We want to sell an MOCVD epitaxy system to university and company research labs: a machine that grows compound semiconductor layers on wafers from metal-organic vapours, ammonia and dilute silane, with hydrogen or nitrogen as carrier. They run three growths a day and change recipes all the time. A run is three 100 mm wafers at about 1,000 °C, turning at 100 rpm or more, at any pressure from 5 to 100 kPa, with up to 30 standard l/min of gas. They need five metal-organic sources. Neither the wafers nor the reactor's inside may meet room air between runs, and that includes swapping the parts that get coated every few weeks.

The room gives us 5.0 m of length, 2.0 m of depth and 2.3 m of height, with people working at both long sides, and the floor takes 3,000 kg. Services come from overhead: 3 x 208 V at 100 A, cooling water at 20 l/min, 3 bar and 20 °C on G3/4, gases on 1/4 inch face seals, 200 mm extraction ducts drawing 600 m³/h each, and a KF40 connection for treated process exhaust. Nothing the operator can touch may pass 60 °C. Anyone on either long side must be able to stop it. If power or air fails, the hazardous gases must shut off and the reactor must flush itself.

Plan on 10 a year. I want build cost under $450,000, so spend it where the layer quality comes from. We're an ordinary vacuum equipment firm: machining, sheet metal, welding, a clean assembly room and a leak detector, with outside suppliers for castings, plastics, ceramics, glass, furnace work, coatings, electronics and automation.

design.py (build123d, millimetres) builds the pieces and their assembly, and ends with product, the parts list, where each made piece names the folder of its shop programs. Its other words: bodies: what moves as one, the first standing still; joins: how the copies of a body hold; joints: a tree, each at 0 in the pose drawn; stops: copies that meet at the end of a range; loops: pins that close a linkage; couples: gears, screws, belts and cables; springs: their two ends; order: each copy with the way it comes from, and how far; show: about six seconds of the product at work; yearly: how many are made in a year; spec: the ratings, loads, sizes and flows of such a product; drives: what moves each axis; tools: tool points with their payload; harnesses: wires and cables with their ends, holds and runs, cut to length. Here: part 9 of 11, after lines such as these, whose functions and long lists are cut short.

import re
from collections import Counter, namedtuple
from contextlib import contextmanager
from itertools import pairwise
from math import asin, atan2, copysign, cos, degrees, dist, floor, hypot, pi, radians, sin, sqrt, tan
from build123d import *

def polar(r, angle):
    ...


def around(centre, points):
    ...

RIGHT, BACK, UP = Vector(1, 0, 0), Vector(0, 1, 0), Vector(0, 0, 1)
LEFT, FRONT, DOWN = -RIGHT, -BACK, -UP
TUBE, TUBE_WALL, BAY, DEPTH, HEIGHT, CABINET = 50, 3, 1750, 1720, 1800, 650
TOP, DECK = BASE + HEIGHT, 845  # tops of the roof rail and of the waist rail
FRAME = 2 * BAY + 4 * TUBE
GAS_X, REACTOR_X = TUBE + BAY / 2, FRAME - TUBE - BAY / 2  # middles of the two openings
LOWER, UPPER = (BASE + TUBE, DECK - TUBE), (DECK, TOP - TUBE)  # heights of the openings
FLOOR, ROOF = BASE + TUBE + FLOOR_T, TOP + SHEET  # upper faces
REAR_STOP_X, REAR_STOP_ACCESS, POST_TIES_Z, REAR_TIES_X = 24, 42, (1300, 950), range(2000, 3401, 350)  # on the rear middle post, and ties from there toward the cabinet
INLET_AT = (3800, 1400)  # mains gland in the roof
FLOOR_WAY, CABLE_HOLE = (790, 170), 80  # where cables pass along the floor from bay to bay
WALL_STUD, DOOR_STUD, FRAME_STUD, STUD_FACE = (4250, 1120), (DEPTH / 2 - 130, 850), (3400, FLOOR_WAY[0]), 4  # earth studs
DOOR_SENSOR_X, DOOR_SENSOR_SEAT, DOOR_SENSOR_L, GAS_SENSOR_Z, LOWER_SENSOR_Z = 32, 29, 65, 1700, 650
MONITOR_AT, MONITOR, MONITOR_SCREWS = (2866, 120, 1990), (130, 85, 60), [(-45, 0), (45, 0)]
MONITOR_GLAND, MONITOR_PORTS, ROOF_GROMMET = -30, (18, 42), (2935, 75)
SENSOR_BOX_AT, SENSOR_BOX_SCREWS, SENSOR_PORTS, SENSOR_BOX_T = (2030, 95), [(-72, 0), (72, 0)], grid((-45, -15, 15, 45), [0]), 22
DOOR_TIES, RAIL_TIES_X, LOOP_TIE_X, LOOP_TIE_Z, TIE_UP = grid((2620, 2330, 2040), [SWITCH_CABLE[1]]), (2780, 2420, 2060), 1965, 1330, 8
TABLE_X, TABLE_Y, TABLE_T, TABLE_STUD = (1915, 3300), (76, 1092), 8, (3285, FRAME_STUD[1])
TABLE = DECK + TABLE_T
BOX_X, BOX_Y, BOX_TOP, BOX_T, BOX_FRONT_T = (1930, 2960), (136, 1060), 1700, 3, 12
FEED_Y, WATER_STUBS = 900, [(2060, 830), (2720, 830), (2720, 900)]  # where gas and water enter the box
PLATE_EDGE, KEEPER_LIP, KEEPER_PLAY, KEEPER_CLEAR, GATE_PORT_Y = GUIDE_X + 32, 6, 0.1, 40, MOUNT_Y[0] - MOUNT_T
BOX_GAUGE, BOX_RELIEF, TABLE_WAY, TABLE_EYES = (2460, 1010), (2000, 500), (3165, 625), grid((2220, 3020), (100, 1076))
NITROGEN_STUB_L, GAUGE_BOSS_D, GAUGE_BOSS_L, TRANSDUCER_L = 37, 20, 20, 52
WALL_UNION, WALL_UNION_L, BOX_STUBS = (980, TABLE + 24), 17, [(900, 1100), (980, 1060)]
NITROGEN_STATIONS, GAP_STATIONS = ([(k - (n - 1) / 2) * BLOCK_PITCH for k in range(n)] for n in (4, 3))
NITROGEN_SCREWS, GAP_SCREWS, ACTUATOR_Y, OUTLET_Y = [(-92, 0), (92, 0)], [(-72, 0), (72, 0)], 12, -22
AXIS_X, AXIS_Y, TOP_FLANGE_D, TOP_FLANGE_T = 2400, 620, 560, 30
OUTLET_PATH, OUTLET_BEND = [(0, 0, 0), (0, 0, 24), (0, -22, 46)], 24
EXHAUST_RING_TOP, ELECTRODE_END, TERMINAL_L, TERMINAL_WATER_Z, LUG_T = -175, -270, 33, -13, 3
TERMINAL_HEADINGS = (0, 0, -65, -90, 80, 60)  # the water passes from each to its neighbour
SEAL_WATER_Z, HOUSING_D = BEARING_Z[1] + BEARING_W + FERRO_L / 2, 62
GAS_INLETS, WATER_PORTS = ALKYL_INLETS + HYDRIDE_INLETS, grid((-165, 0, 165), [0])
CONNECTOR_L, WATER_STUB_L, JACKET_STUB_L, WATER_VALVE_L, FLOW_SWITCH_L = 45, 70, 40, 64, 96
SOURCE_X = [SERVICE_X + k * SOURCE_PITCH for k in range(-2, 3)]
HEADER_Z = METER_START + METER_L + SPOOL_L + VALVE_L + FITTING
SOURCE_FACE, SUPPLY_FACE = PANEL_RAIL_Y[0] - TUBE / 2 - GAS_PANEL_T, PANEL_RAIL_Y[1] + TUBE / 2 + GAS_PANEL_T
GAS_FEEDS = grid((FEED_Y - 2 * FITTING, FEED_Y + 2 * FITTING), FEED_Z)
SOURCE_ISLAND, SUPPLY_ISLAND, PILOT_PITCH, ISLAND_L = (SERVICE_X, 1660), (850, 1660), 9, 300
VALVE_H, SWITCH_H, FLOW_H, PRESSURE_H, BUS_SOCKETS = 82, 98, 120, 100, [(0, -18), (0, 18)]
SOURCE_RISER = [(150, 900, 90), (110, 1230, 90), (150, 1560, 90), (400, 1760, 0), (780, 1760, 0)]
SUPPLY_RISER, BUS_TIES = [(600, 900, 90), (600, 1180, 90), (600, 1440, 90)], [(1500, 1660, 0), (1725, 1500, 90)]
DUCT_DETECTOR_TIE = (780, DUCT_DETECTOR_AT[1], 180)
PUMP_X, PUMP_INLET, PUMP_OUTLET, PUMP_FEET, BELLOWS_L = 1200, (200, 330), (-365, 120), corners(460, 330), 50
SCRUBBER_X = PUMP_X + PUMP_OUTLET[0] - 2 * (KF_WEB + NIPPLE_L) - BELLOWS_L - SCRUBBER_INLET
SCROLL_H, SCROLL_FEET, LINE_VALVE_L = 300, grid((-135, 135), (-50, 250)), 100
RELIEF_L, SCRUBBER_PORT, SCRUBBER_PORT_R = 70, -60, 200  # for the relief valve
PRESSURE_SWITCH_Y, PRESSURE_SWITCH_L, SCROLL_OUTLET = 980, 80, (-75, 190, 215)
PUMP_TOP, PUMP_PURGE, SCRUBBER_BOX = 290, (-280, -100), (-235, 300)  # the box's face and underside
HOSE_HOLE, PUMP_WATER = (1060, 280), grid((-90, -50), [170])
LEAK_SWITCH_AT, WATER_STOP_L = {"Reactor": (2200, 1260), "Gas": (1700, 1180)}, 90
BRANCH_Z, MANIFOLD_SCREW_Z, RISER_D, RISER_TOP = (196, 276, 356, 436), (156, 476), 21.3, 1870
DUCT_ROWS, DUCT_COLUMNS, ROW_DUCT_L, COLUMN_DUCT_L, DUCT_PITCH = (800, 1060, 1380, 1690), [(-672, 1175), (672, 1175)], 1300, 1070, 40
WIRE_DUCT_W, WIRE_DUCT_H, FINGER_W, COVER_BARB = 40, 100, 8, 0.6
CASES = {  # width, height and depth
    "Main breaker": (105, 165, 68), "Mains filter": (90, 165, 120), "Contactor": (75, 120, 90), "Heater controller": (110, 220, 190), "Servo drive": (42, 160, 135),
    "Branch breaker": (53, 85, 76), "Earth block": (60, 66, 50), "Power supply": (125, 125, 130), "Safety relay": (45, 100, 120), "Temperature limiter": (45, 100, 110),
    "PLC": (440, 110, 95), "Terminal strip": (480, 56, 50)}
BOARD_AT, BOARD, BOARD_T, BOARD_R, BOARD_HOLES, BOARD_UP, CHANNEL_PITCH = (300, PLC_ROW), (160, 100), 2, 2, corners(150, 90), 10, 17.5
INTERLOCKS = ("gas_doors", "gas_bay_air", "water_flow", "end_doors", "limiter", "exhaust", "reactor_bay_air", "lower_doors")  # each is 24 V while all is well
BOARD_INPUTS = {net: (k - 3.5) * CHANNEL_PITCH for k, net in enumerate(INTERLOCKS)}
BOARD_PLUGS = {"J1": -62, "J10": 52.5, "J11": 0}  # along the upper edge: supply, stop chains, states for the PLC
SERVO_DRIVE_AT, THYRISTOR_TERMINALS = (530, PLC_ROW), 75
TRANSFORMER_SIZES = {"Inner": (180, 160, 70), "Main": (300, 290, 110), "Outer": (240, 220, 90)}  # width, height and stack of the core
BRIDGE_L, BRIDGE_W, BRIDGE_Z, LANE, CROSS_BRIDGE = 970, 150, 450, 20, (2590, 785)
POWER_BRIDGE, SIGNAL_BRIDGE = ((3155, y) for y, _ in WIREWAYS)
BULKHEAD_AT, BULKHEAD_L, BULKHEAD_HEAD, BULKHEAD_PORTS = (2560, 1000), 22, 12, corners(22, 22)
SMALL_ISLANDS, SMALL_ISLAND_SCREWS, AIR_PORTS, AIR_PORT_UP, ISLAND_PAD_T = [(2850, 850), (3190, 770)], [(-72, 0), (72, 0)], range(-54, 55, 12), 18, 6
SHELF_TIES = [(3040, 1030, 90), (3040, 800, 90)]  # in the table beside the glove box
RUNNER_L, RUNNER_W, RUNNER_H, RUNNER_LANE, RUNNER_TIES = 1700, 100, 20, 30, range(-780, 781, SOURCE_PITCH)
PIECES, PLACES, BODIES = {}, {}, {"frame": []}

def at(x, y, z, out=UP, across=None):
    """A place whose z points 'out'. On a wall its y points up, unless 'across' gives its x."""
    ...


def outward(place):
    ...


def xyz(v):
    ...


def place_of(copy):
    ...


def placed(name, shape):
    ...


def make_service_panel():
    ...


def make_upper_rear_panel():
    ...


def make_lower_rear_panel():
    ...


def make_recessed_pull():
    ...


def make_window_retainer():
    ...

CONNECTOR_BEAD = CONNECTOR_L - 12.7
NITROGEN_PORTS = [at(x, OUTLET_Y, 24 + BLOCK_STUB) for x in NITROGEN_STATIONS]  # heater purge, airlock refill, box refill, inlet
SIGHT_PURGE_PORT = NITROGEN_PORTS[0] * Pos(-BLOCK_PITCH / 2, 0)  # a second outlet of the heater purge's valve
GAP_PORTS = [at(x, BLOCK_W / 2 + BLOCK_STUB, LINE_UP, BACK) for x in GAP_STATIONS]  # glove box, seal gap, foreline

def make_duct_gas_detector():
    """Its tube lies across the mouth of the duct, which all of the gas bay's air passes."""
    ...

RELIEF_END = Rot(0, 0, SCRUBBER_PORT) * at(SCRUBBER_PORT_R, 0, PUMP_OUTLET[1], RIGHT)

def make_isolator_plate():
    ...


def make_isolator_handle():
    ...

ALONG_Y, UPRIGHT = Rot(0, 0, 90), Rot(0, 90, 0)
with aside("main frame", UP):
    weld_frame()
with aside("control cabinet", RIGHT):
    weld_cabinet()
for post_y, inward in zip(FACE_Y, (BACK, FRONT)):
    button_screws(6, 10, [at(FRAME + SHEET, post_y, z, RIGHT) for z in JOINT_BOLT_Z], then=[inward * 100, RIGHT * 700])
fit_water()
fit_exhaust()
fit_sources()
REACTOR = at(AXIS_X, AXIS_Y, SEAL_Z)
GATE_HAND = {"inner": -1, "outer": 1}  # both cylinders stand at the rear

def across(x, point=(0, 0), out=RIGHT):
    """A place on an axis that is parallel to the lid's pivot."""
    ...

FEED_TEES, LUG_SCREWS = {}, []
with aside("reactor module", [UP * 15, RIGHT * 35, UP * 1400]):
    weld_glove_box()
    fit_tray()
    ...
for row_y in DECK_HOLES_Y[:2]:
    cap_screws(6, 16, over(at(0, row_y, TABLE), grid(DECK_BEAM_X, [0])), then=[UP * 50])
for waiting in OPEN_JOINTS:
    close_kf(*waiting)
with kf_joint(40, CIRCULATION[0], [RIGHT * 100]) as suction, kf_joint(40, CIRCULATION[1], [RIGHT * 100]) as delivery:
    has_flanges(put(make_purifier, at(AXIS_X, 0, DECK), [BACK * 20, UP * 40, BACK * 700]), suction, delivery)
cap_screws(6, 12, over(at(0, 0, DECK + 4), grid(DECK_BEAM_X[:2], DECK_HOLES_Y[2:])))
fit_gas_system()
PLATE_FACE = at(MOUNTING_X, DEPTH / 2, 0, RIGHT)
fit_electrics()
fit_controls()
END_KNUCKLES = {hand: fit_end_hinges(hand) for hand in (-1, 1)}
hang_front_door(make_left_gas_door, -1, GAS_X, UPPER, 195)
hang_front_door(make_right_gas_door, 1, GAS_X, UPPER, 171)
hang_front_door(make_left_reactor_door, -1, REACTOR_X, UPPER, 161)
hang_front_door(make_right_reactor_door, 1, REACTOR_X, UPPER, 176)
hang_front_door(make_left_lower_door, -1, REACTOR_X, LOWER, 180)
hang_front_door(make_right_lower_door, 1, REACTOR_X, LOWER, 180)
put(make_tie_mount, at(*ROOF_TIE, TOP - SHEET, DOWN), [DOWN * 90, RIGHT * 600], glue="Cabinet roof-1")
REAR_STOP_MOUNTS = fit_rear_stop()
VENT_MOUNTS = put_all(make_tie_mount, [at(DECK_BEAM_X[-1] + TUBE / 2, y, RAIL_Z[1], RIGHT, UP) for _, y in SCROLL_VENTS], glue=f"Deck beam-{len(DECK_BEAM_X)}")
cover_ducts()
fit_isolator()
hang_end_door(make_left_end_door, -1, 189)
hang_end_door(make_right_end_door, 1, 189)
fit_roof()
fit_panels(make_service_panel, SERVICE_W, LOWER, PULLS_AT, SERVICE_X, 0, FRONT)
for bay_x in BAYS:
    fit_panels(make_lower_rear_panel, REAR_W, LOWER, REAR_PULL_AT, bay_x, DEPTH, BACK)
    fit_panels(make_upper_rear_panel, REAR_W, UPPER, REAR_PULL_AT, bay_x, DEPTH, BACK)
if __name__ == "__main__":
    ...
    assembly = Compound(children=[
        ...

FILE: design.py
        *placed("Window retainer", make_window_retainer()),  # Window retainer
        *placed("Duct gas detector", make_duct_gas_detector()),  # Duct gas detector
        *placed("Isolator plate", make_isolator_plate()),  # Isolator plate
        *placed("Isolator handle", make_isolator_handle()),  # Isolator handle
        *placed("Service panel", make_service_panel()),  # Service panel
        *placed("Recessed pull", make_recessed_pull()),  # Recessed pull
        *placed("Lower rear panel", make_lower_rear_panel()),  # Lower rear panel
        *placed("Upper rear panel", make_upper_rear_panel()),  # Upper rear panel
    ])

# Supplies
#   3 x 208 V, 90 A: roof gland, main breaker with its lockable handle on the rear wall, filter; then two contactors in series, which the safety relay drops
#   Heater zones: a thyristor controller (fused 10, 63, 32 A) and a transformer each; 8 V 165 A, 72 V 130 A, 28 V 145 A; 70 mm2 to the cooled terminals
#   208 V branches of 16 A, cable 2.5 mm2: process pump 7 A, scroll pumps 2 x 1.5 A, baths 5 x 2.2 A, scrubber 4 A, purifier 4.5 A,
#     servo drive 1.5 A (motor and encoder cables to the spindle motor), power supply 2.5 A
#   24 V 20 A from the power supply: PLC, touch screen, sounder, lit buttons, fans, two safety relays, limiter, interlock board;
#     the output fused at 5 A feeds the safety relays, the limiter and 'drive 24V'
# PLC: lid actuator 2.5 A, throttle motor 1 A; fieldbus to four valve islands and sixteen controllers; Ethernet to screen, heater controllers and servo drive;
#   RS-485 to baths, process pump, scrubber and purifier; screened inputs from manometer, gauges, pyrometer, growth monitor and home sensor;
#   reed switches of gates and clamps through the small islands; an output unlocks the reactor doors
#   two water stop valves 0.35 A, which it shuts when a leak switch opens
# Emergency off: the three stop switches, on two channels, to a safety relay of their own. Its contacts feed 'drive 24V': the PLC's motor outputs, the valves
#   of both small islands and the process relay. A pressed button stops lid, gates and throttle and vents the clamps, with the doors open or shut
# Two process chains: process relay, guard-locking door switch, then the eight relays of the interlock board (gas doors with the draught switch, lower and end doors,
#   gas detectors of both bays, the gas bay's duct and the glove box, two leak and four flow switches, limiter with the seal gap's vacuum switch and the overpressure switch, duct monitor).
#   The seal gap holds vacuum only under a shut lid. An open chain drops the heaters, the spindle and the gas panels' pilot air: sources and hydrides shut,
#   and nitrogen sweeps both run lines and the reactor through valves and controllers that are normally open
#   Without power the isolation valve shuts too, and the chamber's relief valve passes that nitrogen to the scrubber
#   Lid, clamps and gates are driven only while a lit button on the cabinet is held, out of the gloves' reach
# Earth: 16 mm2 from the mounting plate to a stud of the cabinet, to one of the frame and on to the reactor's table; a strap to each cabinet door
# Ways: ducts on the mounting plate, two wireways in the cabinet's back, three bridges, two runners on the floors,
#   ties on the gas panels, and the signal feedthrough into the glove box


# ---------------------------------------------------------------- cables and hoses


def end_on(copy, by, spot, **more):
    """A harness end at a spot in the copy's own coordinates; its z points out, its x along the pins."""
    place = place_of(copy) * spot
    return {"on": copy, "by": by, "at": xyz(place), "out": xyz(outward(place)), "row": xyz(Plane(place).x_dir), **more}


def tie_on(copy, spot=Pos(0, 0, TIE_UP)):
    place = place_of(copy) * spot
    return {"tie": copy, "at": xyz(place), "along": xyz(Plane(place).x_dir)}


def mounts(*numbers):
    return [tie_on(f"Tie mount-{k}") for k in numbers]


def on_bridge(number, lane, *stations, up=4):
    return [tie_on(f"Cable bridge-{number}", Pos(lane * LANE, y, up) * ALONG_Y) for y in stations]


def line(name, after, start, way, end, lengths, kind, d, nets=(), amps=0.2):
    """One cable or hose. 'way' has its ties and the points it is led through, 'lengths' the free lengths between the ties."""
    holds, lengths = {}, iter(lengths)
    run = ["start", next(lengths)]
    for stage in way:
        if isinstance(stage, dict):
            holds[tie := f"tie {len(holds) + 1}"] = stage
            run += [tie, next(lengths)]
        else:
            run.append(list(stage))
    cable = {"kind": kind, "d": d, "from": "start", "to": "end"}
    if nets:
        cable["cores"] = [[net, str(pin), str(pin), "green-yellow" if net == "PE" else colour, amps] for pin, (net, colour) in enumerate(zip(nets, CORES), 1)]
    return {"name": name, "after": after, "ends": {"start": start, "end": end}, "holds": holds, "runs": [run + ["end"]], "cables": [cable]}


def sensor_port(k, pins=4):
    return end_on("Sensor box-1", f"M12 {pins}", Pos(*SENSOR_PORTS[k], SENSOR_BOX_T), fitted_in_place=True, keyed="label")


def strip_terminals(x):
    return end_on("Terminal strip-2", "ferrule", Pos(x, -19, 32), pitch=8)


def air_port(island, k):
    return end_on(f"Small valve island-{island}", "fitting", at(AIR_PORTS[k], -35, AIR_PORT_UP, FRONT))


def under_monitor(by, x, drop):
    return end_on("Duct monitor-1", by, at(x, -MONITOR[1] / 2 - drop, MONITOR[2] / 2, FRONT))


def monitor_lines():
    yield line("Duct monitor", "Duct monitor-1", under_monitor("lead", MONITOR_GLAND, 24), [(*ROOF_GROMMET, ROOF + 10), (*ROOF_GROMMET, ROOF - 10), *mounts(6, 7, 8, 5)], sensor_port(0),
               (345, 362, 362, 585, 430), "4x0.5 cable", 5.7, ("loop_feed", "exhaust", "0V", "duct pressure"))
    for k, (name, length, lead) in enumerate((("Total", 450, ((2830, 108), (2740, 112), (2610, 195))), ("Static", 465, ((2850, 108), (2745, 125), (2625, 210))))):
        yield line(name + " pressure tube", "Duct monitor-1", under_monitor("fitting", MONITOR_PORTS[k], 22), [(*p, ROOF + 12) for p in lead],
                   end_on(f"Pressure tap-{k + 1}", "fitting", at(0, -18, 13, FRONT)), [length], "white PU hose", 6)


LID_NETS, THROTTLE_NETS = ("lid motor A", "lid open", "lid motor B", "lid shut", "lid switch feed"), ("+24V", "throttle A", "0V", "throttle B")


def motor_lines():
    def to_cabinet(lane, *stations):
        return on_bridge(2, lane, *stations) + [(FRAME + 60, SIGNAL_BRIDGE[1] - lane * LANE, BRIDGE_Z + 20)]

    wired = "Gland nut-2"
    for name, lane, z, plug, socket, nets, amps, lengths in (
            ("Spindle power", -2, -52, "pluggable 5.08 4", 120, ("U", "V", "W", "PE"), 1.5, (370, 282, 282, 300, 422, 422, 605)),
            ("Spindle encoder", -1, -36, "pluggable 3.81 4", 90, ("+5V", "data A", "0V encoder", "data B"), 0.2, (370, 282, 282, 265, 422, 422, 605))):
        yield line(name, wired, end_on("Spindle motor-1", "lead", at(36, -12, z, FRONT)), on_bridge(1, lane, -140, 140, 420) + to_cabinet(lane, -420, 0, 420),
                   end_on("Servo drive-1", plug, at(0, -80, socket, FRONT)), lengths, "4x0.5 screened cable", 6.5, nets, amps)
    yield line("Throttle motor", wired, end_on("Throttle motor-1", "lead", at(21, 0, -40, RIGHT)), [(2450, 1310, 620), *to_cabinet(0, -420, 0, 420)], strip_terminals(136),
               (625, 422, 422, 470), "4x0.5 screened cable", 6.5, THROTTLE_NETS, 1)
    yield line("Lid feed", wired, end_on("Signal feedthrough-1", "M12 5", at(*BULKHEAD_PORTS[0], -BULKHEAD_L, DOWN), amps=4, keyed="B-coded"), on_bridge(1, 1, 420) + to_cabinet(1, -420, 0, 420), strip_terminals(88),
               (465, 205, 422, 422, 475), "5x0.75 cable", 6.7, LID_NETS, 2.5)
    yield line("Lid actuator", "Tie mount-1", end_on("Lid actuator-1", "lead", at(0, 55, -150, DOWN)), [], end_on("Signal feedthrough-1", "M12 5", Pos(*BULKHEAD_PORTS[0], BULKHEAD_HEAD), amps=4, keyed="B-coded"),
               [325], "5x0.5 robot cable", 6.2, LID_NETS, 2.5)


def air_lines():
    for end, cylinder, island, heights, length in (("inner", 2, 1, (28, 14), 200), ("outer", 1, 2, (14, 28), 175)):
        for k, move in enumerate(("up", "down")):
            port = end_on(f"Gate cylinder-{cylinder}", "fitting", at(GATE_HAND[end] * 25, GATE_PORT_Y, heights[k], RIGHT * GATE_HAND[end]))
            yield line(f"{end.capitalize()} gate {move}", "Tie mount-1", air_port(island, 8 + k), [], port, [length], "blue PU hose", 4)


def through_table(dx, dy=0):
    x, y = around(TABLE_WAY, [(dx, dy)])[0]
    return [(x, y + 8, TABLE + 4), (x, y, DECK - 30)]


def nitrogen_lines():
    """The outer island feeds the inner one and pilots the valves. Only diaphragm valves and metal hose lead to box, airlock and chamber."""
    def stub(k):
        return end_on(f"Nitrogen stub-{k}", "fitting", Pos(0, 0, NITROGEN_STUB_L))

    def inlet(island, x):
        return end_on(f"Small valve island-{island}", "fitting", at(x, 35, AIR_PORT_UP, BACK))

    outside, inside = (end_on("Wall union-1", "fitting", spot) for spot in (Pos(0, 0, WALL_UNION_L), at(0, 0, -BOX_T - WALL_UNION_L, DOWN)))
    for name, start, end, length in (("Inner island feed", inlet(2, -50), outside, 260), ("Inner island inlet", inside, inlet(1, 0), 150)):
        yield line(name, "Tie mount-1", start, [], end, [length], "blue PU hose", 4)
    for k, (name, length) in enumerate((("Box", 735), ("Airlock", 660))):
        pilot = end_on(f"Roughing valve-{k + 1}", "fitting", at(0, -90, LINE_VALVE_L / 2 + 21))
        yield line(name + " valve pilot", "Purifier-1", air_port(2, 4 + k), through_table(10 * k), pilot, [length], "blue PU hose", 4)
    actuators = [("Nitrogen block-1", x) for x in NITROGEN_STATIONS[:-1]] + [("Seal gap block-1", x) for x in GAP_STATIONS[::2]]
    for (block_copy, x), (name, port, length) in zip(actuators, (("Heater purge", 7, 310), ("Airlock refill", 6, 355), ("Box refill", 3, 410), ("Gap vent", 1, 475), ("Gap pump", 2, 470))):
        over_island = (SMALL_ISLANDS[1][0] + AIR_PORTS[port], SMALL_ISLANDS[1][1] - 45, TABLE + 90)
        yield line(name + " pilot", "Purifier-1", air_port(2, port), [over_island], end_on(block_copy, "fitting", Pos(x, ACTUATOR_Y, VALVE_H)), [length], "blue PU hose", 4)
    purge, airlock, box, _ = (end_on("Nitrogen block-1", "fitting", port) for port in NITROGEN_PORTS)
    vent, gap, pump = (end_on("Seal gap block-1", "fitting", port) for port in GAP_PORTS)
    for name, start, way, end, length in (
            ("Heater purge", purge | {"after": "Purifier-1"}, [(3350, 860, 900), (3280, 720, 720), (2800, 635, 640), (2560, 635, 540)], end_on("Purge lance-1", "fitting", at(0, 0, 0, DOWN)), 1280),
            ("Airlock refill", airlock, [(3250, 860, 1060)], stub(2), 535), ("Box refill", box, [(3200, 940, 1100)], stub(3), 465), ("Seal gap vent", vent, [(3100, 1140, 960)], stub(4), 380),
            ("Sight purge feed", end_on("Nitrogen block-1", "fitting", SIGHT_PURGE_PORT), [(3250, 870, 1200)], stub(5), 625),
            ("Lid seal gap", gap, [(3140, 1150, 810), (2900, 1060, 750), (2480, 850, 745)], stub(6), 995),
            ("Seal gap pump", pump, [(3150, 1220, 800), (2900, 1270, 750), (2130, 1310, 765)], stub(1), 1395)):
        yield line(name, "Tie mount-1" if "after" in start else "Purifier-1", start, way, end, [length], "grey corrugated stainless hose", 6)


def relief_hose():
    y, z = HOSE_HOLE
    way = [(FRAME / 2 + 100, y, z + 22), (FRAME / 2, y, z + 22), (PUMP_X, y + 60, FLOOR + 30)]
    return line("Chamber relief", "Purifier-1", end_on("Chamber relief valve-1", "fitting", Pos(0, 0, RELIEF_L)), way, end_on("Scrubber-1", "fitting", RELIEF_END), [1935], "grey corrugated stainless hose", 9)


def scroll_exhausts():
    """The airlock's air never meets the process gas: each scroll pump has an outlet of its own on the roof, for the house's general exhaust."""
    for k, (name, way, lengths) in enumerate((("Box", [(2850, 1240, 320), (3200, 1240, 400)], (1030, 1025)), ("Airlock", [(3060, 850, 330), (3240, 1100, 420)], (1015, 1025)))):
        yield line(name + " pump exhaust", "@reactor bay roof", end_on(f"Scroll pump-{k + 1}", "fitting", at(*SCROLL_OUTLET, BACK)), [*way, tie_on(VENT_MOUNTS[k], Pos(0, 0, 12))],
                   end_on(f"Water stub-{len(WATER_STUBS) + len(WATER_PORTS) + k + 1}", "fitting", at(0, 0, 0, DOWN)), lengths, "grey corrugated stainless hose", 12)


def rear_stop_cable():
    """Down the post, under the rear waist rail and in by the signal wireway."""
    way = [*map(tie_on, REAR_STOP_MOUNTS), (3470, 1450, 520), *on_bridge(2, -3, 420), (FRAME + 60, SIGNAL_BRIDGE[1] + 3 * LANE, BRIDGE_Z + 20)]
    way[len(POST_TIES_Z):len(POST_TIES_Z)] = [(FRAME / 2 + TUBE + 10, DEPTH - TUBE - 10, z) for z in (DECK + 10, LOWER[1] - 15)]
    return line("Rear stop", REAR_STOP_MOUNTS[-1], lead("Stop switch-3", 0, 0, -48, DOWN), way, strip_terminals(184),
                (175, 355, 285, 355, 355, 355, 355, 555, 475), "4x0.5 cable", 5.7, ("rear_1", "stop_1", "rear_2", "stop_2"))


def lid_hoses():
    """The gas hoses have welded male face seal ends. Each gas has an inner and an outer zone with nearly the same number of holes."""
    for k, (zone, length) in enumerate((("Inner metal-organic", 715), ("Outer metal-organic", 855), ("Inner hydride", 730), ("Outer hydride", 790)), 1):
        feed, lid = (end_on(f"Hose connector-{n}", "fitting", Pos(0, 0, CONNECTOR_BEAD)) for n in (k, len(GAS_FEEDS) + k))
        yield line(zone + " zone", "Tie mount-1", feed, [], lid, [length], "grey corrugated stainless hose", 9)
    yield line("Sight purge", "Tie mount-1", end_on("Nitrogen stub-5", "fitting", at(0, 0, 0, DOWN)), [],
               end_on(f"Hose connector-{len(GAS_FEEDS) + len(GAS_INLETS) + 1}", "fitting", Pos(0, 0, CONNECTOR_BEAD)), [800], "grey corrugated stainless hose", 6)
    for name, table, lid, length in (("Left lid return", 1, 4, 440), ("Lid water feed", 3, 5, 560), ("Right lid return", 2, 6, 430)):
        yield line(name, "Tie mount-1", end_on(f"Water stub-{table}", "fitting", Pos(0, 0, WATER_STUB_L)), [],
                   end_on(f"Water stub-{lid}", "fitting", Pos(0, 0, WATER_STUB_L)), [length], "grey braided hose", 12)


def water_hoses():
    """From the lowest branch up: pump; electrodes and fluid seal; base plate and jacket; lid."""
    def tip(copy, length=0):
        return end_on(copy, "fitting", Pos(0, 0, length) if length else at(0, 0, 0, DOWN))

    def hose(name, start, end, length, d=12, way=(), after="Purifier-1"):
        return line(name, after, start, way, end, [length], "grey braided hose", d)  # textile braid, so that no hose bridges two terminals

    def from_axis(*points):
        return [xyz(REACTOR * Pos(*point)) for point in points]
    feeds, returns = ([tip(f"{piece}-{k}", length) for k in (1, 2, 3, 4)] for piece, length in (("Water valve", WATER_VALVE_L), ("Flow switch", FLOW_SWITCH_L)))
    for name, branch, port, side, length in zip(("feed", "return"), (feeds[0], returns[0]), PUMP_WATER[::-1], (12, -12), (645, 715)):
        yield hose("Pump water " + name, branch, end_on("Process pump-1", "fitting", at(345, *port, RIGHT)), length, way=[(FRAME / 2, HOSE_HOLE[0] + side, HOSE_HOLE[1])])
    later = {"after": "Purifier-1"}
    chain = [feeds[1] | later, *(end_on(f"Cooled terminal-{k}", "fitting", at(0, 11 * out.Y, TERMINAL_WATER_Z, out)) for k in (4, 3, 2, 1, 6, 5) for out in (FRONT, BACK))]
    for k, length in enumerate((715, 66, 57, 37, 59, 88)):
        yield hose(f"Electrode water {k + 1}", *chain[2 * k:2 * k + 2], length, 6, after="Cooled terminal-1")
    seal_in, seal_out = (end_on("Feedthrough housing-1", "fitting", at(out.X * HOUSING_D / 2, 0, SEAL_WATER_Z, out)) for out in (RIGHT, LEFT))
    yield hose("Seal water feed", chain[-1] | later, seal_in, 360, 6, from_axis((130, 135, -275), (175, 70, -260), (120, 0, SEAL_WATER_Z)), "Feedthrough housing-1")
    yield hose("Seal water return", seal_out, returns[1] | later, 800, 6, from_axis((-160, 0, SEAL_WATER_Z)), "Feedthrough housing-1")
    jacket_in, plate_in, plate_out = (tip(f"Jacket stub-{k}", JACKET_STUB_L) for k in (1, 2, 3))
    jacket_out = end_on("Jacket outlet-1", "fitting", Pos(*OUTLET_PATH[-1]) * Rot(45, 0, 0))
    yield hose("Base plate feed", feeds[2], plate_in, 860, way=from_axis((0, 260, -320)))
    yield hose("Jacket feed", plate_out, jacket_in, 465, way=from_axis((-260, 10, -220)))
    yield hose("Jacket return", returns[2], jacket_out, 650)
    yield hose("Table water feed", feeds[3], tip("Water stub-3"), 985, way=[(2400, 960, 640)])
    ends = {"left": tip("Water stub-1"), "right": tip("Water stub-2"), "switch": returns[3]}
    yield {"name": "Table water return", "after": "Purifier-1", "ends": ends | {"tee": {"by": "splice", "at": [2070, 1030, 650], "along": xyz(BACK)}}, "holds": {},
           "runs": [["left", 295, "tee", 185, "switch"], ["right", 800, [2400, 880, 690], "tee"]],
           "cables": [{"kind": "grey braided hose", "d": 12, "from": end, "to": "tee"} for end in ends]}


def heater_cables():
    """A lug is given by its terminal and the heading of its cable."""
    for zone, lane, amps, lugs, lengths in (("Inner", 2, 165, ((1, -30), (2, -60)), (345, 425, 570)),
                                            ("Main", -2, 130, ((3, 150), (4, 150)), (745, 660, 900)),
                                            ("Outer", 0, 145, ((5, 0), (6, 0)), (295, 270, 525))):
        ends = {f"lug {k}": end_on(f"Cooled terminal-{k}", "ring M8", at(0, 0, -TERMINAL_L, Vector(polar(1, heading + 90 - TERMINAL_HEADINGS[k - 1])), DOWN), on=LUG_SCREWS[k - 1], amps=200) for k, heading in lugs}
        secondary = end_on(f"{zone} zone transformer-1", "screw", at(-20, 0, TRANSFORMER_SIZES[zone][1] + 15, LEFT), pitch=30, amps=200)
        first, second = ends
        way = [[AXIS_X - 150, AXIS_Y + 110, 540], [AXIS_X, AXIS_Y + 190, 510]] if zone == "Main" else []
        yield {"name": zone + " heater", "after": "Gland nut-2", "ends": ends | {"secondary": secondary},
               "holds": dict(zip(("tie 1", "tie 2", "tie 3"), on_bridge(3, lane, -420, 0, 420, up=14))),
               "runs": [[first, lengths[0], *way, "tie 1", 422, "tie 2", 422, "tie 3", lengths[2], "secondary"], [second, lengths[1], *way[1:], "tie 1"]],
               "wires": [[f"{zone} zone {pin}", f"secondary.{pin}", lug + ".1", "70 mm2 black silicone", amps] for pin, lug in enumerate(ends, 1)]}


# ---------------------------------------------------------------- looms of the cabinet, the bays and the gas panels

Slot = namedtuple("Slot", "x z")  # a place in a duct of the mounting plate
Gap = namedtuple("Gap", "x z deep")  # where a branch passes between two fingers, toward terminals this far off the plate
PHASES, LOW_VOLTS, BUS, ANALOGUE = ("L1", "L2", "L3"), ("+24V", "0V"), ("screen", "+24V", "0V", "CAN H", "CAN L"), ("+24V", "signal", "0V", "return")
CORES = ("brown", "white", "blue", "black", "grey", "pink", "violet", "orange", "red", "white-brown", "white-blue", "white-black", "white-grey")
CABLE_D = {"4x50 cable": 34, "4x2.5 cable": 9.6, "3x2.5 cable": 8.5, "14x0.25 cable": 7.8, "6x0.34 screened cable": 6.7, "6x0.25 cable": 5.4, "4x0.14 cable": 3.7, "2x0.14 cable": 3.2, "8x0.14 cable": 4.9, "2x1 cable": 5.6, "4x0.5 cable": 5.7, "2x0.5 cable": 5, "3x0.34 cable": 4.7, "6x0.75 screened cable": 8.1, "5x0.5 screened cable": 6.7,
           "4x0.25 screened cable": 5.3, "4x0.25 screened robot cable": 5.2, "2x0.25 screened cable": 4.7, "Cat6 cable": 5.5}


class Loom:
    """A harness that branches like a tree: what shares a way is bundled, and parts at a tie or a loose breakout.
    A branch is a list of ties and points with an end as its last. Between two that begin at a Slot the loom lies 'deep' in the ducts, and changes rows in one column."""

    def __init__(self, name, after, column=0, deep=0):
        self.name, self.after, self.column, self.deep = name, after, column, deep
        self.named, self.links, self.pins, self.wires, self.cables = {}, {}, {}, [], []

    def key(self, stage):
        if not isinstance(stage, dict):
            return stage
        stem = stage.get("ref") or stage.get("on", "tie" if "tie" in stage else stage.get("by")).lower()
        fresh = f"{stem} {1 + sum(key.startswith(stem + ' ') for key in self.named)}"
        key = next((key for key, other in self.named.items() if other == stage), fresh)
        self.named[key] = stage
        return key

    def ducts(self, a, b):
        def along(slot, x):
            way = DUCT_PITCH if x > slot.x else -DUCT_PITCH
            return [Slot(u, slot.z) for u in range(slot.x + way, x - way // 2, way)]
        if not isinstance(a, Slot) or a.z == b.z:
            return along(a, b.x) if isinstance(a, Slot) and a != b else []
        x = DUCT_COLUMNS[self.column][0]
        rows = sorted((z for z in DUCT_ROWS if min(a.z, b.z) <= z <= max(a.z, b.z)), reverse=a.z > b.z)
        return [*along(a, x), *(Slot(x, z) for z in rows), *along(b, x)[::-1]]

    def lay(self, a, b, diameters):
        keys = [self.key(stage) for stage in (*a[::-1], *self.ducts(a[0], b[0]), *b)]
        for one, other in pairwise(keys):
            if one != other:
                near = self.links.setdefault(one, {})
                near[other] = self.links.setdefault(other, {})[one] = near.get(other, []) + diameters
        return keys[0], keys[-1]

    def pin(self, end, net, most=2):
        """Pins are taken in turn, unless the end lists its nets; a twin ferrule holds two wires."""
        pins = self.pins.setdefault(end, [[name, 0] for name in self.named[end].get("nets", ())])
        k = next((k for k, (name, taken) in enumerate(pins) if name == net and taken < self.named[end].get("most", most)), len(pins))
        pins[k:k + 1] = [[net, pins[k][1] + 1 if k < len(pins) else 1]]
        return str(k + 1)

    def wire(self, mm2, amps, nets, *branches):
        """From each branch on to the next."""
        for a, b in pairwise(branches):
            ends = self.lay(a, b, [0.5 + 1.7 * sqrt(mm2)] * len(nets))
            for net in nets:
                colour = "green-yellow" if net == "PE" else "black" if mm2 > 2 else "white" if net == "0V" else "blue"
                self.wires.append([net, *(f"{end}.{self.pin(end, net)}" for end in ends), f"{mm2:g} mm2 {colour}", amps * (net != "PE")])

    def cable(self, kind, amps, nets, a, b, d=None):
        d = d or CABLE_D[kind]
        ends = self.lay(a, b, [d])
        cores = [[net, *(self.pin(end, net, 1 + (self.named[end].get("by") == "splice") * 2) for end in ends), "green-yellow" if net == "PE" else colour, amps * (net != "PE")] for net, colour in zip(nets, CORES)]
        self.cables.append({"kind": kind, "d": d, "from": ends[0], "to": ends[1]} | ({"cores": cores} if cores else {}))
        return self

    def tube(self, a, b, d=4):
        return self.cable("blue PU hose", 0, (), a, b, d)

    def in_series(self, net, feed, way, splice, sensors, supplied=True, first="loop_feed"):
        """Each sensor is fed by the one before, through a moulded splitter."""
        kind, common = ("3x0.34 cable", ["0V"]) if supplied else ("2x0.5 cable", [])
        self.cable(kind, 0.1, [first, net, *common], feed, [*way, splice])
        for sensor, nets in zip(sensors, pairwise([first, *(f"{net}_{k}" for k in range(1, len(sensors))), net])):
            self.cable(kind, 0.1, [*nets, *common], [splice], [sensor])

    def spot(self, key):
        if isinstance(key, Gap):
            return (PLATE_FACE * Pos(key.x, key.z, (3 * self.deep + key.deep) / 4)).position
        return (PLATE_FACE * Pos(*key, self.deep)).position if isinstance(key, Slot) else Vector(key)

    def manner(self, keys):
        """A run lies along a duct, is dressed by hand between close breakouts and on to the terminals, or hangs free between its holds."""
        shares = Counter()
        for a, b in pairwise(keys):
            if isinstance(a, Slot) and isinstance(b, Slot):
                shares[f"Row duct-{DUCT_ROWS.index(a.z) + 1}" if a.z == b.z else f"Column duct-{self.column + 1}"] += dist(a, b)
        duct, length = max(shares.items(), key=lambda share: share[1], default=(None, 0))
        if length > shares.total() / 2 + 2 * DUCT_PITCH:
            return {"in": duct}
        return {"dressed": True} if duct or any(isinstance(key, Gap) for key in keys) else {}

    def hold(self, key):
        """A bundle stands off its seat by half its thickness."""
        hold = dict(self.named[key])
        across = max(min(sum(sizes), 1.2 * hypot(*sizes)) for sizes in self.links[key].values())
        return hold | {"at": xyz(Vector(hold["at"]) + Vector(hold.pop("off", (0, 0, 0))) * (across / 2 + 1))}

    def harness(self):
        breakouts = {key: f"breakout {k}" for k, key in enumerate((key for key, near in self.links.items() if key not in self.named and len(near) > 2), 1)}
        holds = {name: {"at": xyz(self.spot(key)), "along": xyz(BACK if isinstance(key, Slot) and key.x != DUCT_COLUMNS[self.column][0] else UP)} for key, name in breakouts.items()}
        holds |= {key: self.hold(key) for key, stage in self.named.items() if "tie" in stage or "gland" in stage.get("by", "")}
        stops, runs, lengths = [*self.named, *breakouts], [], iter(CUT_LENGTHS.get(self.name, ()))
        for start in stops:
            for first, sizes in self.links[start].items():
                keys = [start, first]
                while keys[-1] not in stops:
                    keys.append(next(key for key in self.links[keys[-1]] if key != keys[-2]))
                if stops.index(keys[-1]) > stops.index(start):
                    manner = self.manner(keys)
                    points = [xyz(self.spot(key)) for key in keys[1:-1] if not (isinstance(key, Gap) and "in" in manner)]
                    via = [breakouts.get(start, start), 0 if manner else next(lengths, 0), *points, breakouts.get(keys[-1], keys[-1])]
                    runs.append({"via": via} | (manner or ({"cover": "braid"} if len(sizes) > 1 else {})))
        ends = {key: {word: v for word, v in stage.items() if word not in ("nets", "most")} for key, stage in self.named.items() if key not in holds}
        return {"name": self.name, "after": self.after, "ends": ends, "holds": holds, "runs": runs, "wires": self.wires, "cables": self.cables}


def from_duct(place, end):
    """The branch to an end that faces a duct."""
    x, z, deep = (PLATE_FACE.inverse() * place).position
    row = min((row for row in DUCT_ROWS if (row - z) * outward(place).Z > -1), key=lambda row: abs(row - z), default=DUCT_ROWS[0])
    return [*leaving(x, row, 1 if z > row else -1, round(deep)), end]


def leaving(x, row, side, deep):
    slot = DUCT_PITCH * floor(x / DUCT_PITCH + 0.01) + DUCT_PITCH // 2
    return [Slot(slot, row), Gap(round(slot + (x - slot) / 8), row + side * WIRE_DUCT_W // 2, deep)]


def off_plate(x, z):
    """Where a free run clears a duct and its cover."""
    return tuple((PLATE_FACE * Pos(x, z, 0.7 * WIRE_DUCT_H)).position)


def over_duct(x, row):
    return [Slot(x, DUCT_ROWS[row]), off_plate(x, DUCT_ROWS[row] + WIRE_DUCT_W)]


def terminals(copy, side, pitch, x=0, deep=None, by="ferrule", **more):
    """A row of terminals on top of a unit (side 1) or under it (-1)."""
    _, high, front = CASES[copy.rsplit("-", 1)[0]]
    spot = at(x, side * high / 2, deep or front - 26, BACK * side, RIGHT)
    return from_duct(place_of(copy) * spot, end_on(copy, by, spot, **({"pitch": pitch} if pitch else {}), **more))


def board_plug(name, *nets):
    """An input by its loop, or a plug of the upper edge by its reference."""
    ref, x, side = (name, BOARD_PLUGS[name], 1) if nets else (f"J{INTERLOCKS.index(name) + 2}", BOARD_INPUTS[name], -1)
    end = {"board": "Interlock board-1", "ref": ref, "out": xyz(UP * side), "keyed": "coding pegs", "nets": nets or ("loop_feed", name, "0V")}
    return from_duct(place_of("Interlock board-1") * at(x, side * BOARD[1] / 2, BOARD_T, BACK * side), end)


def lead(copy, x, y, z, out=UP, by="lead", **more):
    return end_on(copy, by, at(x, y, z, out), **more)


def stud(k, out, lift=0):
    place = place_of(f"Earth stud-{k}")
    return {"on": f"Earth stud-{k}", "by": "ring M6", "at": xyz(place * Pos(0, 0, STUD_FACE + lift)), "out": xyz(out), "row": xyz(outward(place))}


def splitter(x, y, z, along):
    return {"by": "splice", "at": [x, y, z], "along": xyz(along)}


def door_sensors(*numbers):
    return [lead(f"Door sensor-{k}", 0, 0, DOOR_SENSOR_L) for k in numbers]


def sheet_tie(copy, tie, face=0, side=1, hand=1):
    """A tie through two holes of a sheet; the bundle lies on its face, above it (side 1) or below."""
    x, y, heading = tie
    return tie_on(copy, Pos(hand * x, y, face) * Rot(0, 0, heading)) | {"off": outward(place_of(copy)) * side}


def on_source(*ties):
    return [sheet_tie("Source panel-1", tie) for tie in ties]


def on_supply(*ties):
    return [sheet_tie("Supply panel-1", tie, hand=-1) for tie in ties]


def on_floor(lane, last):
    """From the cabinet along the runners, as far as the last tie before x; lane -1 has the mains, 1 the signals."""
    y, stages = lane * RUNNER_LANE / 2, []
    for number, bay, wall in ((2, REACTOR_X, FRAME), (1, GAS_X, FRAME / 2)):
        stages += [(wall + dx, FLOOR_WAY[0] + y, FLOOR_WAY[1]) for dx in (20, -20) if wall > last]
        stages += [sheet_tie(f"Cable runner-{number}", (x, y, 0)) for x in RUNNER_TIES[::-number] if bay + x > last]
    return stages


def poles(name, *numbers):
    return [f"{name} L{k}" for k in numbers]


BATH_POLES = [poles("baths", k % 3 + 1, (k + 1) % 3 + 1) for k in range(len(SOURCE_X))]
BRANCHES = [  # breaker, poles, amps, where the cable leaves the runner, and its way from there
    (1, poles("pump", 1, 2, 3), 7, PUMP_X + 200, [lead("Process pump-1", 60, -145, 80, FRONT)]),
    (2, poles("box pump", 1, 3), 1.5, 3000, [lead("Scroll pump-1", 50, 220, 70, RIGHT)]),
    (3, poles("airlock pump", 1, 3), 1.5, 3500, [lead("Scroll pump-2", 50, 220, 70, RIGHT)]),
    *((4, pair, 2.2, x, [lead(f"Source bath-{k}", -80, 280, 70, BACK)]) for k, (x, pair) in enumerate(zip(SOURCE_X, BATH_POLES), 1)),
    (5, poles("scrubber", 1, 3), 4, SCRUBBER_X + 100, [lead("Scrubber-1", 0, -175, 80, FRONT)]),
    (6, poles("purifier", 2, 3), 4.5, 2500, [(2430, 880, 330), *on_bridge(1, -3, 280, up=5), lead("Purifier-1", 130, 1300, 0, DOWN)])]


def mains_wiring():
    loom = Loom("Mains", "Gland nut-2", 0, 33)

    def ends(copy, pitch, deep=None, **more):
        return [terminals(copy, side, pitch, deep=deep, **more) for side in (1, -1)]
    outside, gland, stripped = ({"by": by, "at": [*INLET_AT, TOP + z], word: xyz(DOWN)} for by, z, word in (("open", 45, "out"), ("Mains gland-1", 15, "along"), ("strip", -50, "along")))
    site = [*leaving(INLET_AT[1] - DEPTH / 2, DUCT_ROWS[-1], 1, 45), stripped]
    loom.cable("4x50 cable", 83, [*PHASES, "PE"], [outside], [gland, stripped])
    breaker, line_filter, first, second, earth = ends("Main breaker-1", 35, 40), ends("Mains filter-1", 24, 40), ends("Contactor-1", 24, 40), ends("Contactor-2", 24, 40), ends("Earth block-1", 14, most=1)
    branches = [ends(f"Branch breaker-{k}", 17.5, 30) for k in range(1, 9)]
    strip = terminals("Terminal strip-1", 1, 8)
    loom.wire(50, 83, PHASES, site, breaker[0])
    loom.wire(50, 83, poles("switched", 1, 2, 3), breaker[1], line_filter[1])
    loom.wire(50, 83, poles("filtered", 1, 2, 3), line_filter[0], first[0])
    loom.wire(35, 62, poles("link", 1, 2, 3), first[1], second[0])
    loom.wire(10, 22, poles("filtered", 1, 2, 3), first[0], *(top for top, _ in reversed(branches)))
    loom.wire(50, 0, ["PE"], site, earth[0])
    loom.wire(16, 0, ["PE"], earth[0], line_filter[0])
    loom.wire(16, 0, ["PE"], earth[1], strip)
    loom.wire(16, 0, ["PE"], earth[1], [Slot(DUCT_COLUMNS[0][0], DUCT_ROWS[1]), off_plate(DUCT_COLUMNS[0][0] - 50, DUCT_ROWS[1]), stud(2, LEFT)])
    for k, (zone, pair, mm2, amps, x) in enumerate((("Inner", (3, 1), 10, 7, -620), ("Outer", (2, 3), 10, 22, 20), ("Main", (1, 2), 25, 46, 620)), 1):
        load, line_in = ends(f"Heater controller-{k}", 30, THYRISTOR_TERMINALS)
        primary = lead(f"{zone} zone transformer-1", 0, 0, TRANSFORMER_SIZES[zone][1] + 30, by="ferrule", pitch=14)
        loom.wire(mm2, amps, poles("heat", *pair), second[1], line_in)
        loom.wire(mm2, amps, [*poles(zone, 1, 2), "PE"], load, [*leaving(x, DUCT_ROWS[0], -1, 100), primary])
    loom.wire(16, 0, ["PE"], earth[1], *(terminals(f"Heater controller-{k}", 1, 30, deep=THYRISTOR_TERMINALS) for k in (1, 2, 3)))
    for k in range(1, 7):
        loads = [(nets, amps) for number, nets, amps, *_ in BRANCHES if number == k]
        loom.wire(2.5, min(7, sum(amps for _, amps in loads)), sorted({net for nets, _ in loads for net in nets}), branches[k - 1][1], strip)
    for (_, outlet), nets, unit in zip(branches[6:], (poles("servo", 1, 2, 3), poles("supply", 1, 3)), (terminals("Servo drive-1", 1, 7.5), terminals("Power supply-1", 1, 10))):
        loom.wire(2.5, 2.5, nets, outlet, unit)
        loom.wire(2.5, 0, ["PE"], earth[1], unit)
    yield loom
    for side, name, wall, door in ((-1, "Left", 2, 5), (1, "Right", 3, 6)):
        loom = Loom(name + " door strap", f"End hinge pin-{6 + 2 * side}")
        loom.wire(6, 0, ["PE"], [stud(wall, DOWN, 1 - (side > 0))], [stud(door, UP)])
        yield loom
    loom = Loom("Reactor earth", "Gland nut-2")
    loom.wire(16, 0, ["PE"], [stud(1, LEFT, 1)], [stud(4, RIGHT)])
    yield loom


def branch_cables():
    loom, strip = Loom("Branch cables", "Gland nut-2"), terminals("Terminal strip-1", -1, 8)[-1:]
    for _, nets, amps, x, way in BRANCHES:
        loom.cable(f"{len(nets) + 1}x2.5 cable", amps, [*nets, "PE"], strip, [*on_floor(-1, x), *way])
    loom.wire(16, 0, ["PE"], strip, [*on_floor(-1, 3500), stud(1, RIGHT)])
    return loom


def signal(name, nets):
    """The nets of one unit; the supply is common to all."""
    return [net if net in (*LOW_VOLTS, "drive 24V", "screen") else f"{name} {net}" for net in nets]


GAS_STRIP, REACTOR_STRIP = {"x": -144, "deep": 24}, {"x": 48, "deep": 11}
STOP_NETS = [f"{net}_{channel}" for net in ("stop", "pressed", "guard", "door") for channel in (1, 2)]
SAFETY_LOOPS, ISLAND_BUS = ("loop_feed", "exhaust", "0V", "duct pressure", "unlock", *STOP_NETS), (*BUS, "drive 24V")
SERIAL = {name: signal(name, ("data A", "data B")) for name in ("baths", "exhaust train", "purifier")}
GAS_BUSES = {name: [*signal(name, BUS[1:]), "safe 24V", "screen"] for name in ("source", "supply")}

def reactor_units():
    """Kind of cable, nets and way."""
    def below(k, pins=5):
        return end_on("Signal feedthrough-1", f"M12 {pins}", at(*BULKHEAD_PORTS[k], -BULKHEAD_L, DOWN), keyed="label")
    trunk = [(FRAME + 60, SIGNAL_BRIDGE[1] - 2 * LANE, BRIDGE_Z + 25), *on_bridge(2, 2, 420, 0, up=13)]
    shelf = [*trunk, (SHELF_TIES[0][0], TABLE_Y[1] + 70, DECK - 30), sheet_tie("Box table-1", SHELF_TIES[0], TABLE_T)]
    corner = [*trunk, *on_bridge(2, 2, -420, up=11), *on_bridge(1, 2, 420, up=11)]
    middle = [*corner, *on_bridge(1, 2, 140, up=8)]
    front = [*middle, *on_bridge(1, 2, -420, up=7)]
    return [
        ("6x0.34 screened cable", signal("outer island", ISLAND_BUS), [*shelf, lead("Small valve island-2", -65, 20, 20, LEFT)]),
        ("2x0.25 screened cable", ["+24V", "airlock pressure"], [*shelf, sheet_tie("Box table-1", SHELF_TIES[1], TABLE_T), (3080, 640, 1270), lead("Airlock gauge-1", 0, 0, TRANSDUCER_L, by="M12 4")]),
        ("3x0.34 cable", ["loop_feed", "table_air", "0V"], [*shelf, lead("Gas detector-1", -35, 30, 30, LEFT)]),
        ("2x0.5 cable", ["loop_feed", "lid_sealed"], [*shelf, lead("Seal gap block-1", 0, ACTUATOR_Y - 13.5, 60, FRONT)]),
        ("6x0.34 screened cable", signal("inner island", ISLAND_BUS), [*corner, below(2, 8)]),
        ("4x0.25 screened cable", signal("pyrometer", ANALOGUE), [*corner, below(3)]),
        ("4x0.25 screened cable", signal("growth", ANALOGUE), [*corner, below(1)]),
        ("2x0.25 screened cable", ["+24V", "box pressure"], [*corner, lead("Box gauge-1", 0, 0, TRANSDUCER_L, by="M12 4", keyed="label")]),
        ("3x0.34 cable", ["table_air", "reactor_bay_air", "0V"], [*corner, lead("Box gas sensor-1", 0, 0, TRANSDUCER_L, by="M12 4", keyed="label")]),
        ("2x0.5 cable", ["lid_sealed", "chamber_safe"], [*corner, lead("Overpressure switch-1", 0, 0, PRESSURE_SWITCH_L)]),
        ("2x0.25 screened cable", SERIAL["purifier"], [*corner, lead("Purifier-1", 200, 1250, 0, DOWN)]),
        ("3x0.34 cable", ["+24V", "home", "0V"], [*middle, lead("Home sensor-1", 4, 0, 36, RIGHT)]),
        ("2x0.25 screened cable", ["couple +", "couple -"], [*middle, lead("Thermocouple-1", 0, 0, -45, DOWN)]),
        ("4x0.25 screened cable", signal("manometer", ANALOGUE), [*front, lead("Manometer-1", 0, 0, -130, DOWN)]),
        ("14x0.25 cable", SAFETY_LOOPS, [*front, (2230, 63, DECK - 70), (2200, 63, TABLE), lead("Sensor box-1", 65, -8, 14, RIGHT)])]


def reactor_signals():
    loom, strip = Loom("Reactor signals", "Gland nut-2"), terminals("Terminal strip-2", -1, 6, **REACTOR_STRIP)[-1:]
    for kind, nets, way in (units := reactor_units()):
        loom.cable(kind, 0.3, nets, strip, way)
    loom.in_series("lower_doors", strip, units[-2][2][:-1], splitter(REACTOR_X - 60, 220, LOWER_SENSOR_Z - 90, FRONT), door_sensors(3, 4))
    yield loom
    for k, name, kind, nets, end in ((2, "inner island", "6x0.34 screened cable", ISLAND_BUS, lead("Small valve island-1", -65, 20, 20, LEFT)),
                                     (3, "pyrometer", "4x0.25 screened robot cable", ANALOGUE, lead("Pyrometer-1", 0, 0, 75)), (1, "growth", "4x0.25 screened robot cable", ANALOGUE, lead("Growth monitor-1", 0, 0, 70))):
        yield Loom(name.capitalize() + " lead", "Tie mount-1").cable(kind, 0.2, signal(name, nets), [lead("Signal feedthrough-1", *BULKHEAD_PORTS[k], BULKHEAD_HEAD, by="M12 8" if nets == ISLAND_BUS else "M12 5", keyed="label")], [end])


def on_panel(pieces, source):
    """The copies of these pieces on one gas panel, from the left."""
    copies = [f"{piece}-{k}" for piece in pieces for k, place in enumerate(PLACES[piece], 1) if (place.position.Y < FEED_Y) == source]
    return sorted(copies, key=lambda copy: place_of(copy).position.X)


def gas_signals():
    loom, strip = Loom("Gas signals", "Gland nut-2"), terminals("Terminal strip-2", -1, 6, **GAS_STRIP)[-1:]
    source = [*on_floor(1, 400), (SOURCE_RISER[0][0], SOURCE_FACE - 15, DECK - 100), *on_source(*SOURCE_RISER)]
    supply = [*on_floor(1, 900), (SUPPLY_RISER[0][0], SUPPLY_FACE + 15, DECK - 100), *on_supply(*SUPPLY_RISER)]
    source.insert(-3, (SOURCE_RISER[2][0], SOURCE_FACE - 25, HEADER_Z))
    loom.cable("6x0.75 screened cable", 2.5, GAS_BUSES["source"], strip, [*source, lead("Valve island-1", -ISLAND_L / 2, 0, 22, LEFT, "ferrule", pitch=5)])
    loom.cable("6x0.75 screened cable", 1, GAS_BUSES["supply"], strip, [*supply, lead("Valve island-2", ISLAND_L / 2, 0, 22, RIGHT, "ferrule", pitch=5)])
    loom.cable("3x0.34 cable", 0.3, ["loop_feed", "source_air", "0V"], strip, [*source[:-2], lead("Gas detector-2", -35, 0, 30, LEFT)])
    loom.cable("3x0.34 cable", 0.3, ["source_air", "gas_bay_air", "0V"], strip, [*supply, (SUPPLY_RISER[0][0], SUPPLY_FACE + 8, SUPPLY_ISLAND[1]), *on_supply(DUCT_DETECTOR_TIE), lead("Duct gas detector-1", 60, 0, 30, RIGHT)])
    loom.in_series("gas_doors", strip, source, splitter(GAS_X, 240, GAS_SENSOR_Z + 20, FRONT), [*door_sensors(1, 2), lead("Draught switch-1", -42, 0, 42, LEFT, after="Inlet cap-1")])
    switches = [lead(f"Flow switch-{k}", 14, 24, 40, RIGHT) for k in range(1, len(BRANCH_Z) + 1)]
    loom.in_series("water_flow", strip, on_floor(1, 2500), splitter(2200, 1100, 260, BACK), switches, False, "floors_dry")
    for k, (nets, last) in enumerate(zip(pairwise(("loop_feed", "reactor_floor_dry", "floors_dry")), (2200, 1600)), 1):
        loom.cable("2x0.5 cable", 0.1, nets, strip, [*on_floor(1, last), lead(f"Leak switch-{k}", 0, 0, 34)])
        loom.cable("2x0.5 cable", 0.35, ["water off", "0V"], strip, [*on_floor(1, 2200), (2150, 1330, 400), lead(f"Water stop valve-{k}", 0, 50, WATER_STOP_L / 2 - 16, DOWN)])
    baths = [[lead(f"Source bath-{k}", x, 280, 200, BACK)] for k in range(len(SOURCE_X), 0, -1) for x in (70, -70)]
    pump_in, pump_out = ([lead("Process pump-1", x, -145, 50, FRONT)] for x in (-20, -290))
    loom.cable("2x0.25 screened cable", 0.02, SERIAL["baths"], strip, [*on_floor(1, SOURCE_X[-1]), *baths[0]])
    loom.cable("2x0.25 screened cable", 0.02, SERIAL["exhaust train"], strip, [*on_floor(1, PUMP_X - 100), *pump_in])
    yield loom
    for k, pair in enumerate(zip(baths[1::2], baths[2::2]), 1):
        yield Loom(f"Bath bus {k}", "Gland nut-2").cable("2x0.25 screened cable", 0.02, SERIAL["baths"], *pair)
    yield Loom("Scrubber bus", "Gland nut-2").cable("2x0.25 screened cable", 0.02, SERIAL["exhaust train"], pump_out, [lead("Scrubber-1", 45, SCRUBBER_BOX[0] + 25, SCRUBBER_BOX[1], DOWN)])
    for k, (name, out) in enumerate((("source", RIGHT), ("supply", LEFT)), 1):
        last = [*on_source(*BUS_TIES[::-1]) * (k == 1), lead(f"Valve island-{k}", out.X * ISLAND_L / 2, 0, 22, out, "ferrule", pitch=5)]
        for n, copy in enumerate(on_panel(("Flow controller", "Purge controller", "Pressure controller"), k == 1)[::-round(out.X)], 1):
            sockets = [[lead(copy, *spot, PRESSURE_H if copy.startswith("Pressure") else FLOW_H, by="M12 5", keyed="pins in, sockets out")] for spot in BUS_SOCKETS[::(-1) ** n]]
            yield Loom(f"{name.capitalize()} bus {n}", "Gland nut-2").cable("5x0.5 screened cable", 2, signal(name, BUS), last, sockets[0])
            last = sockets[1]
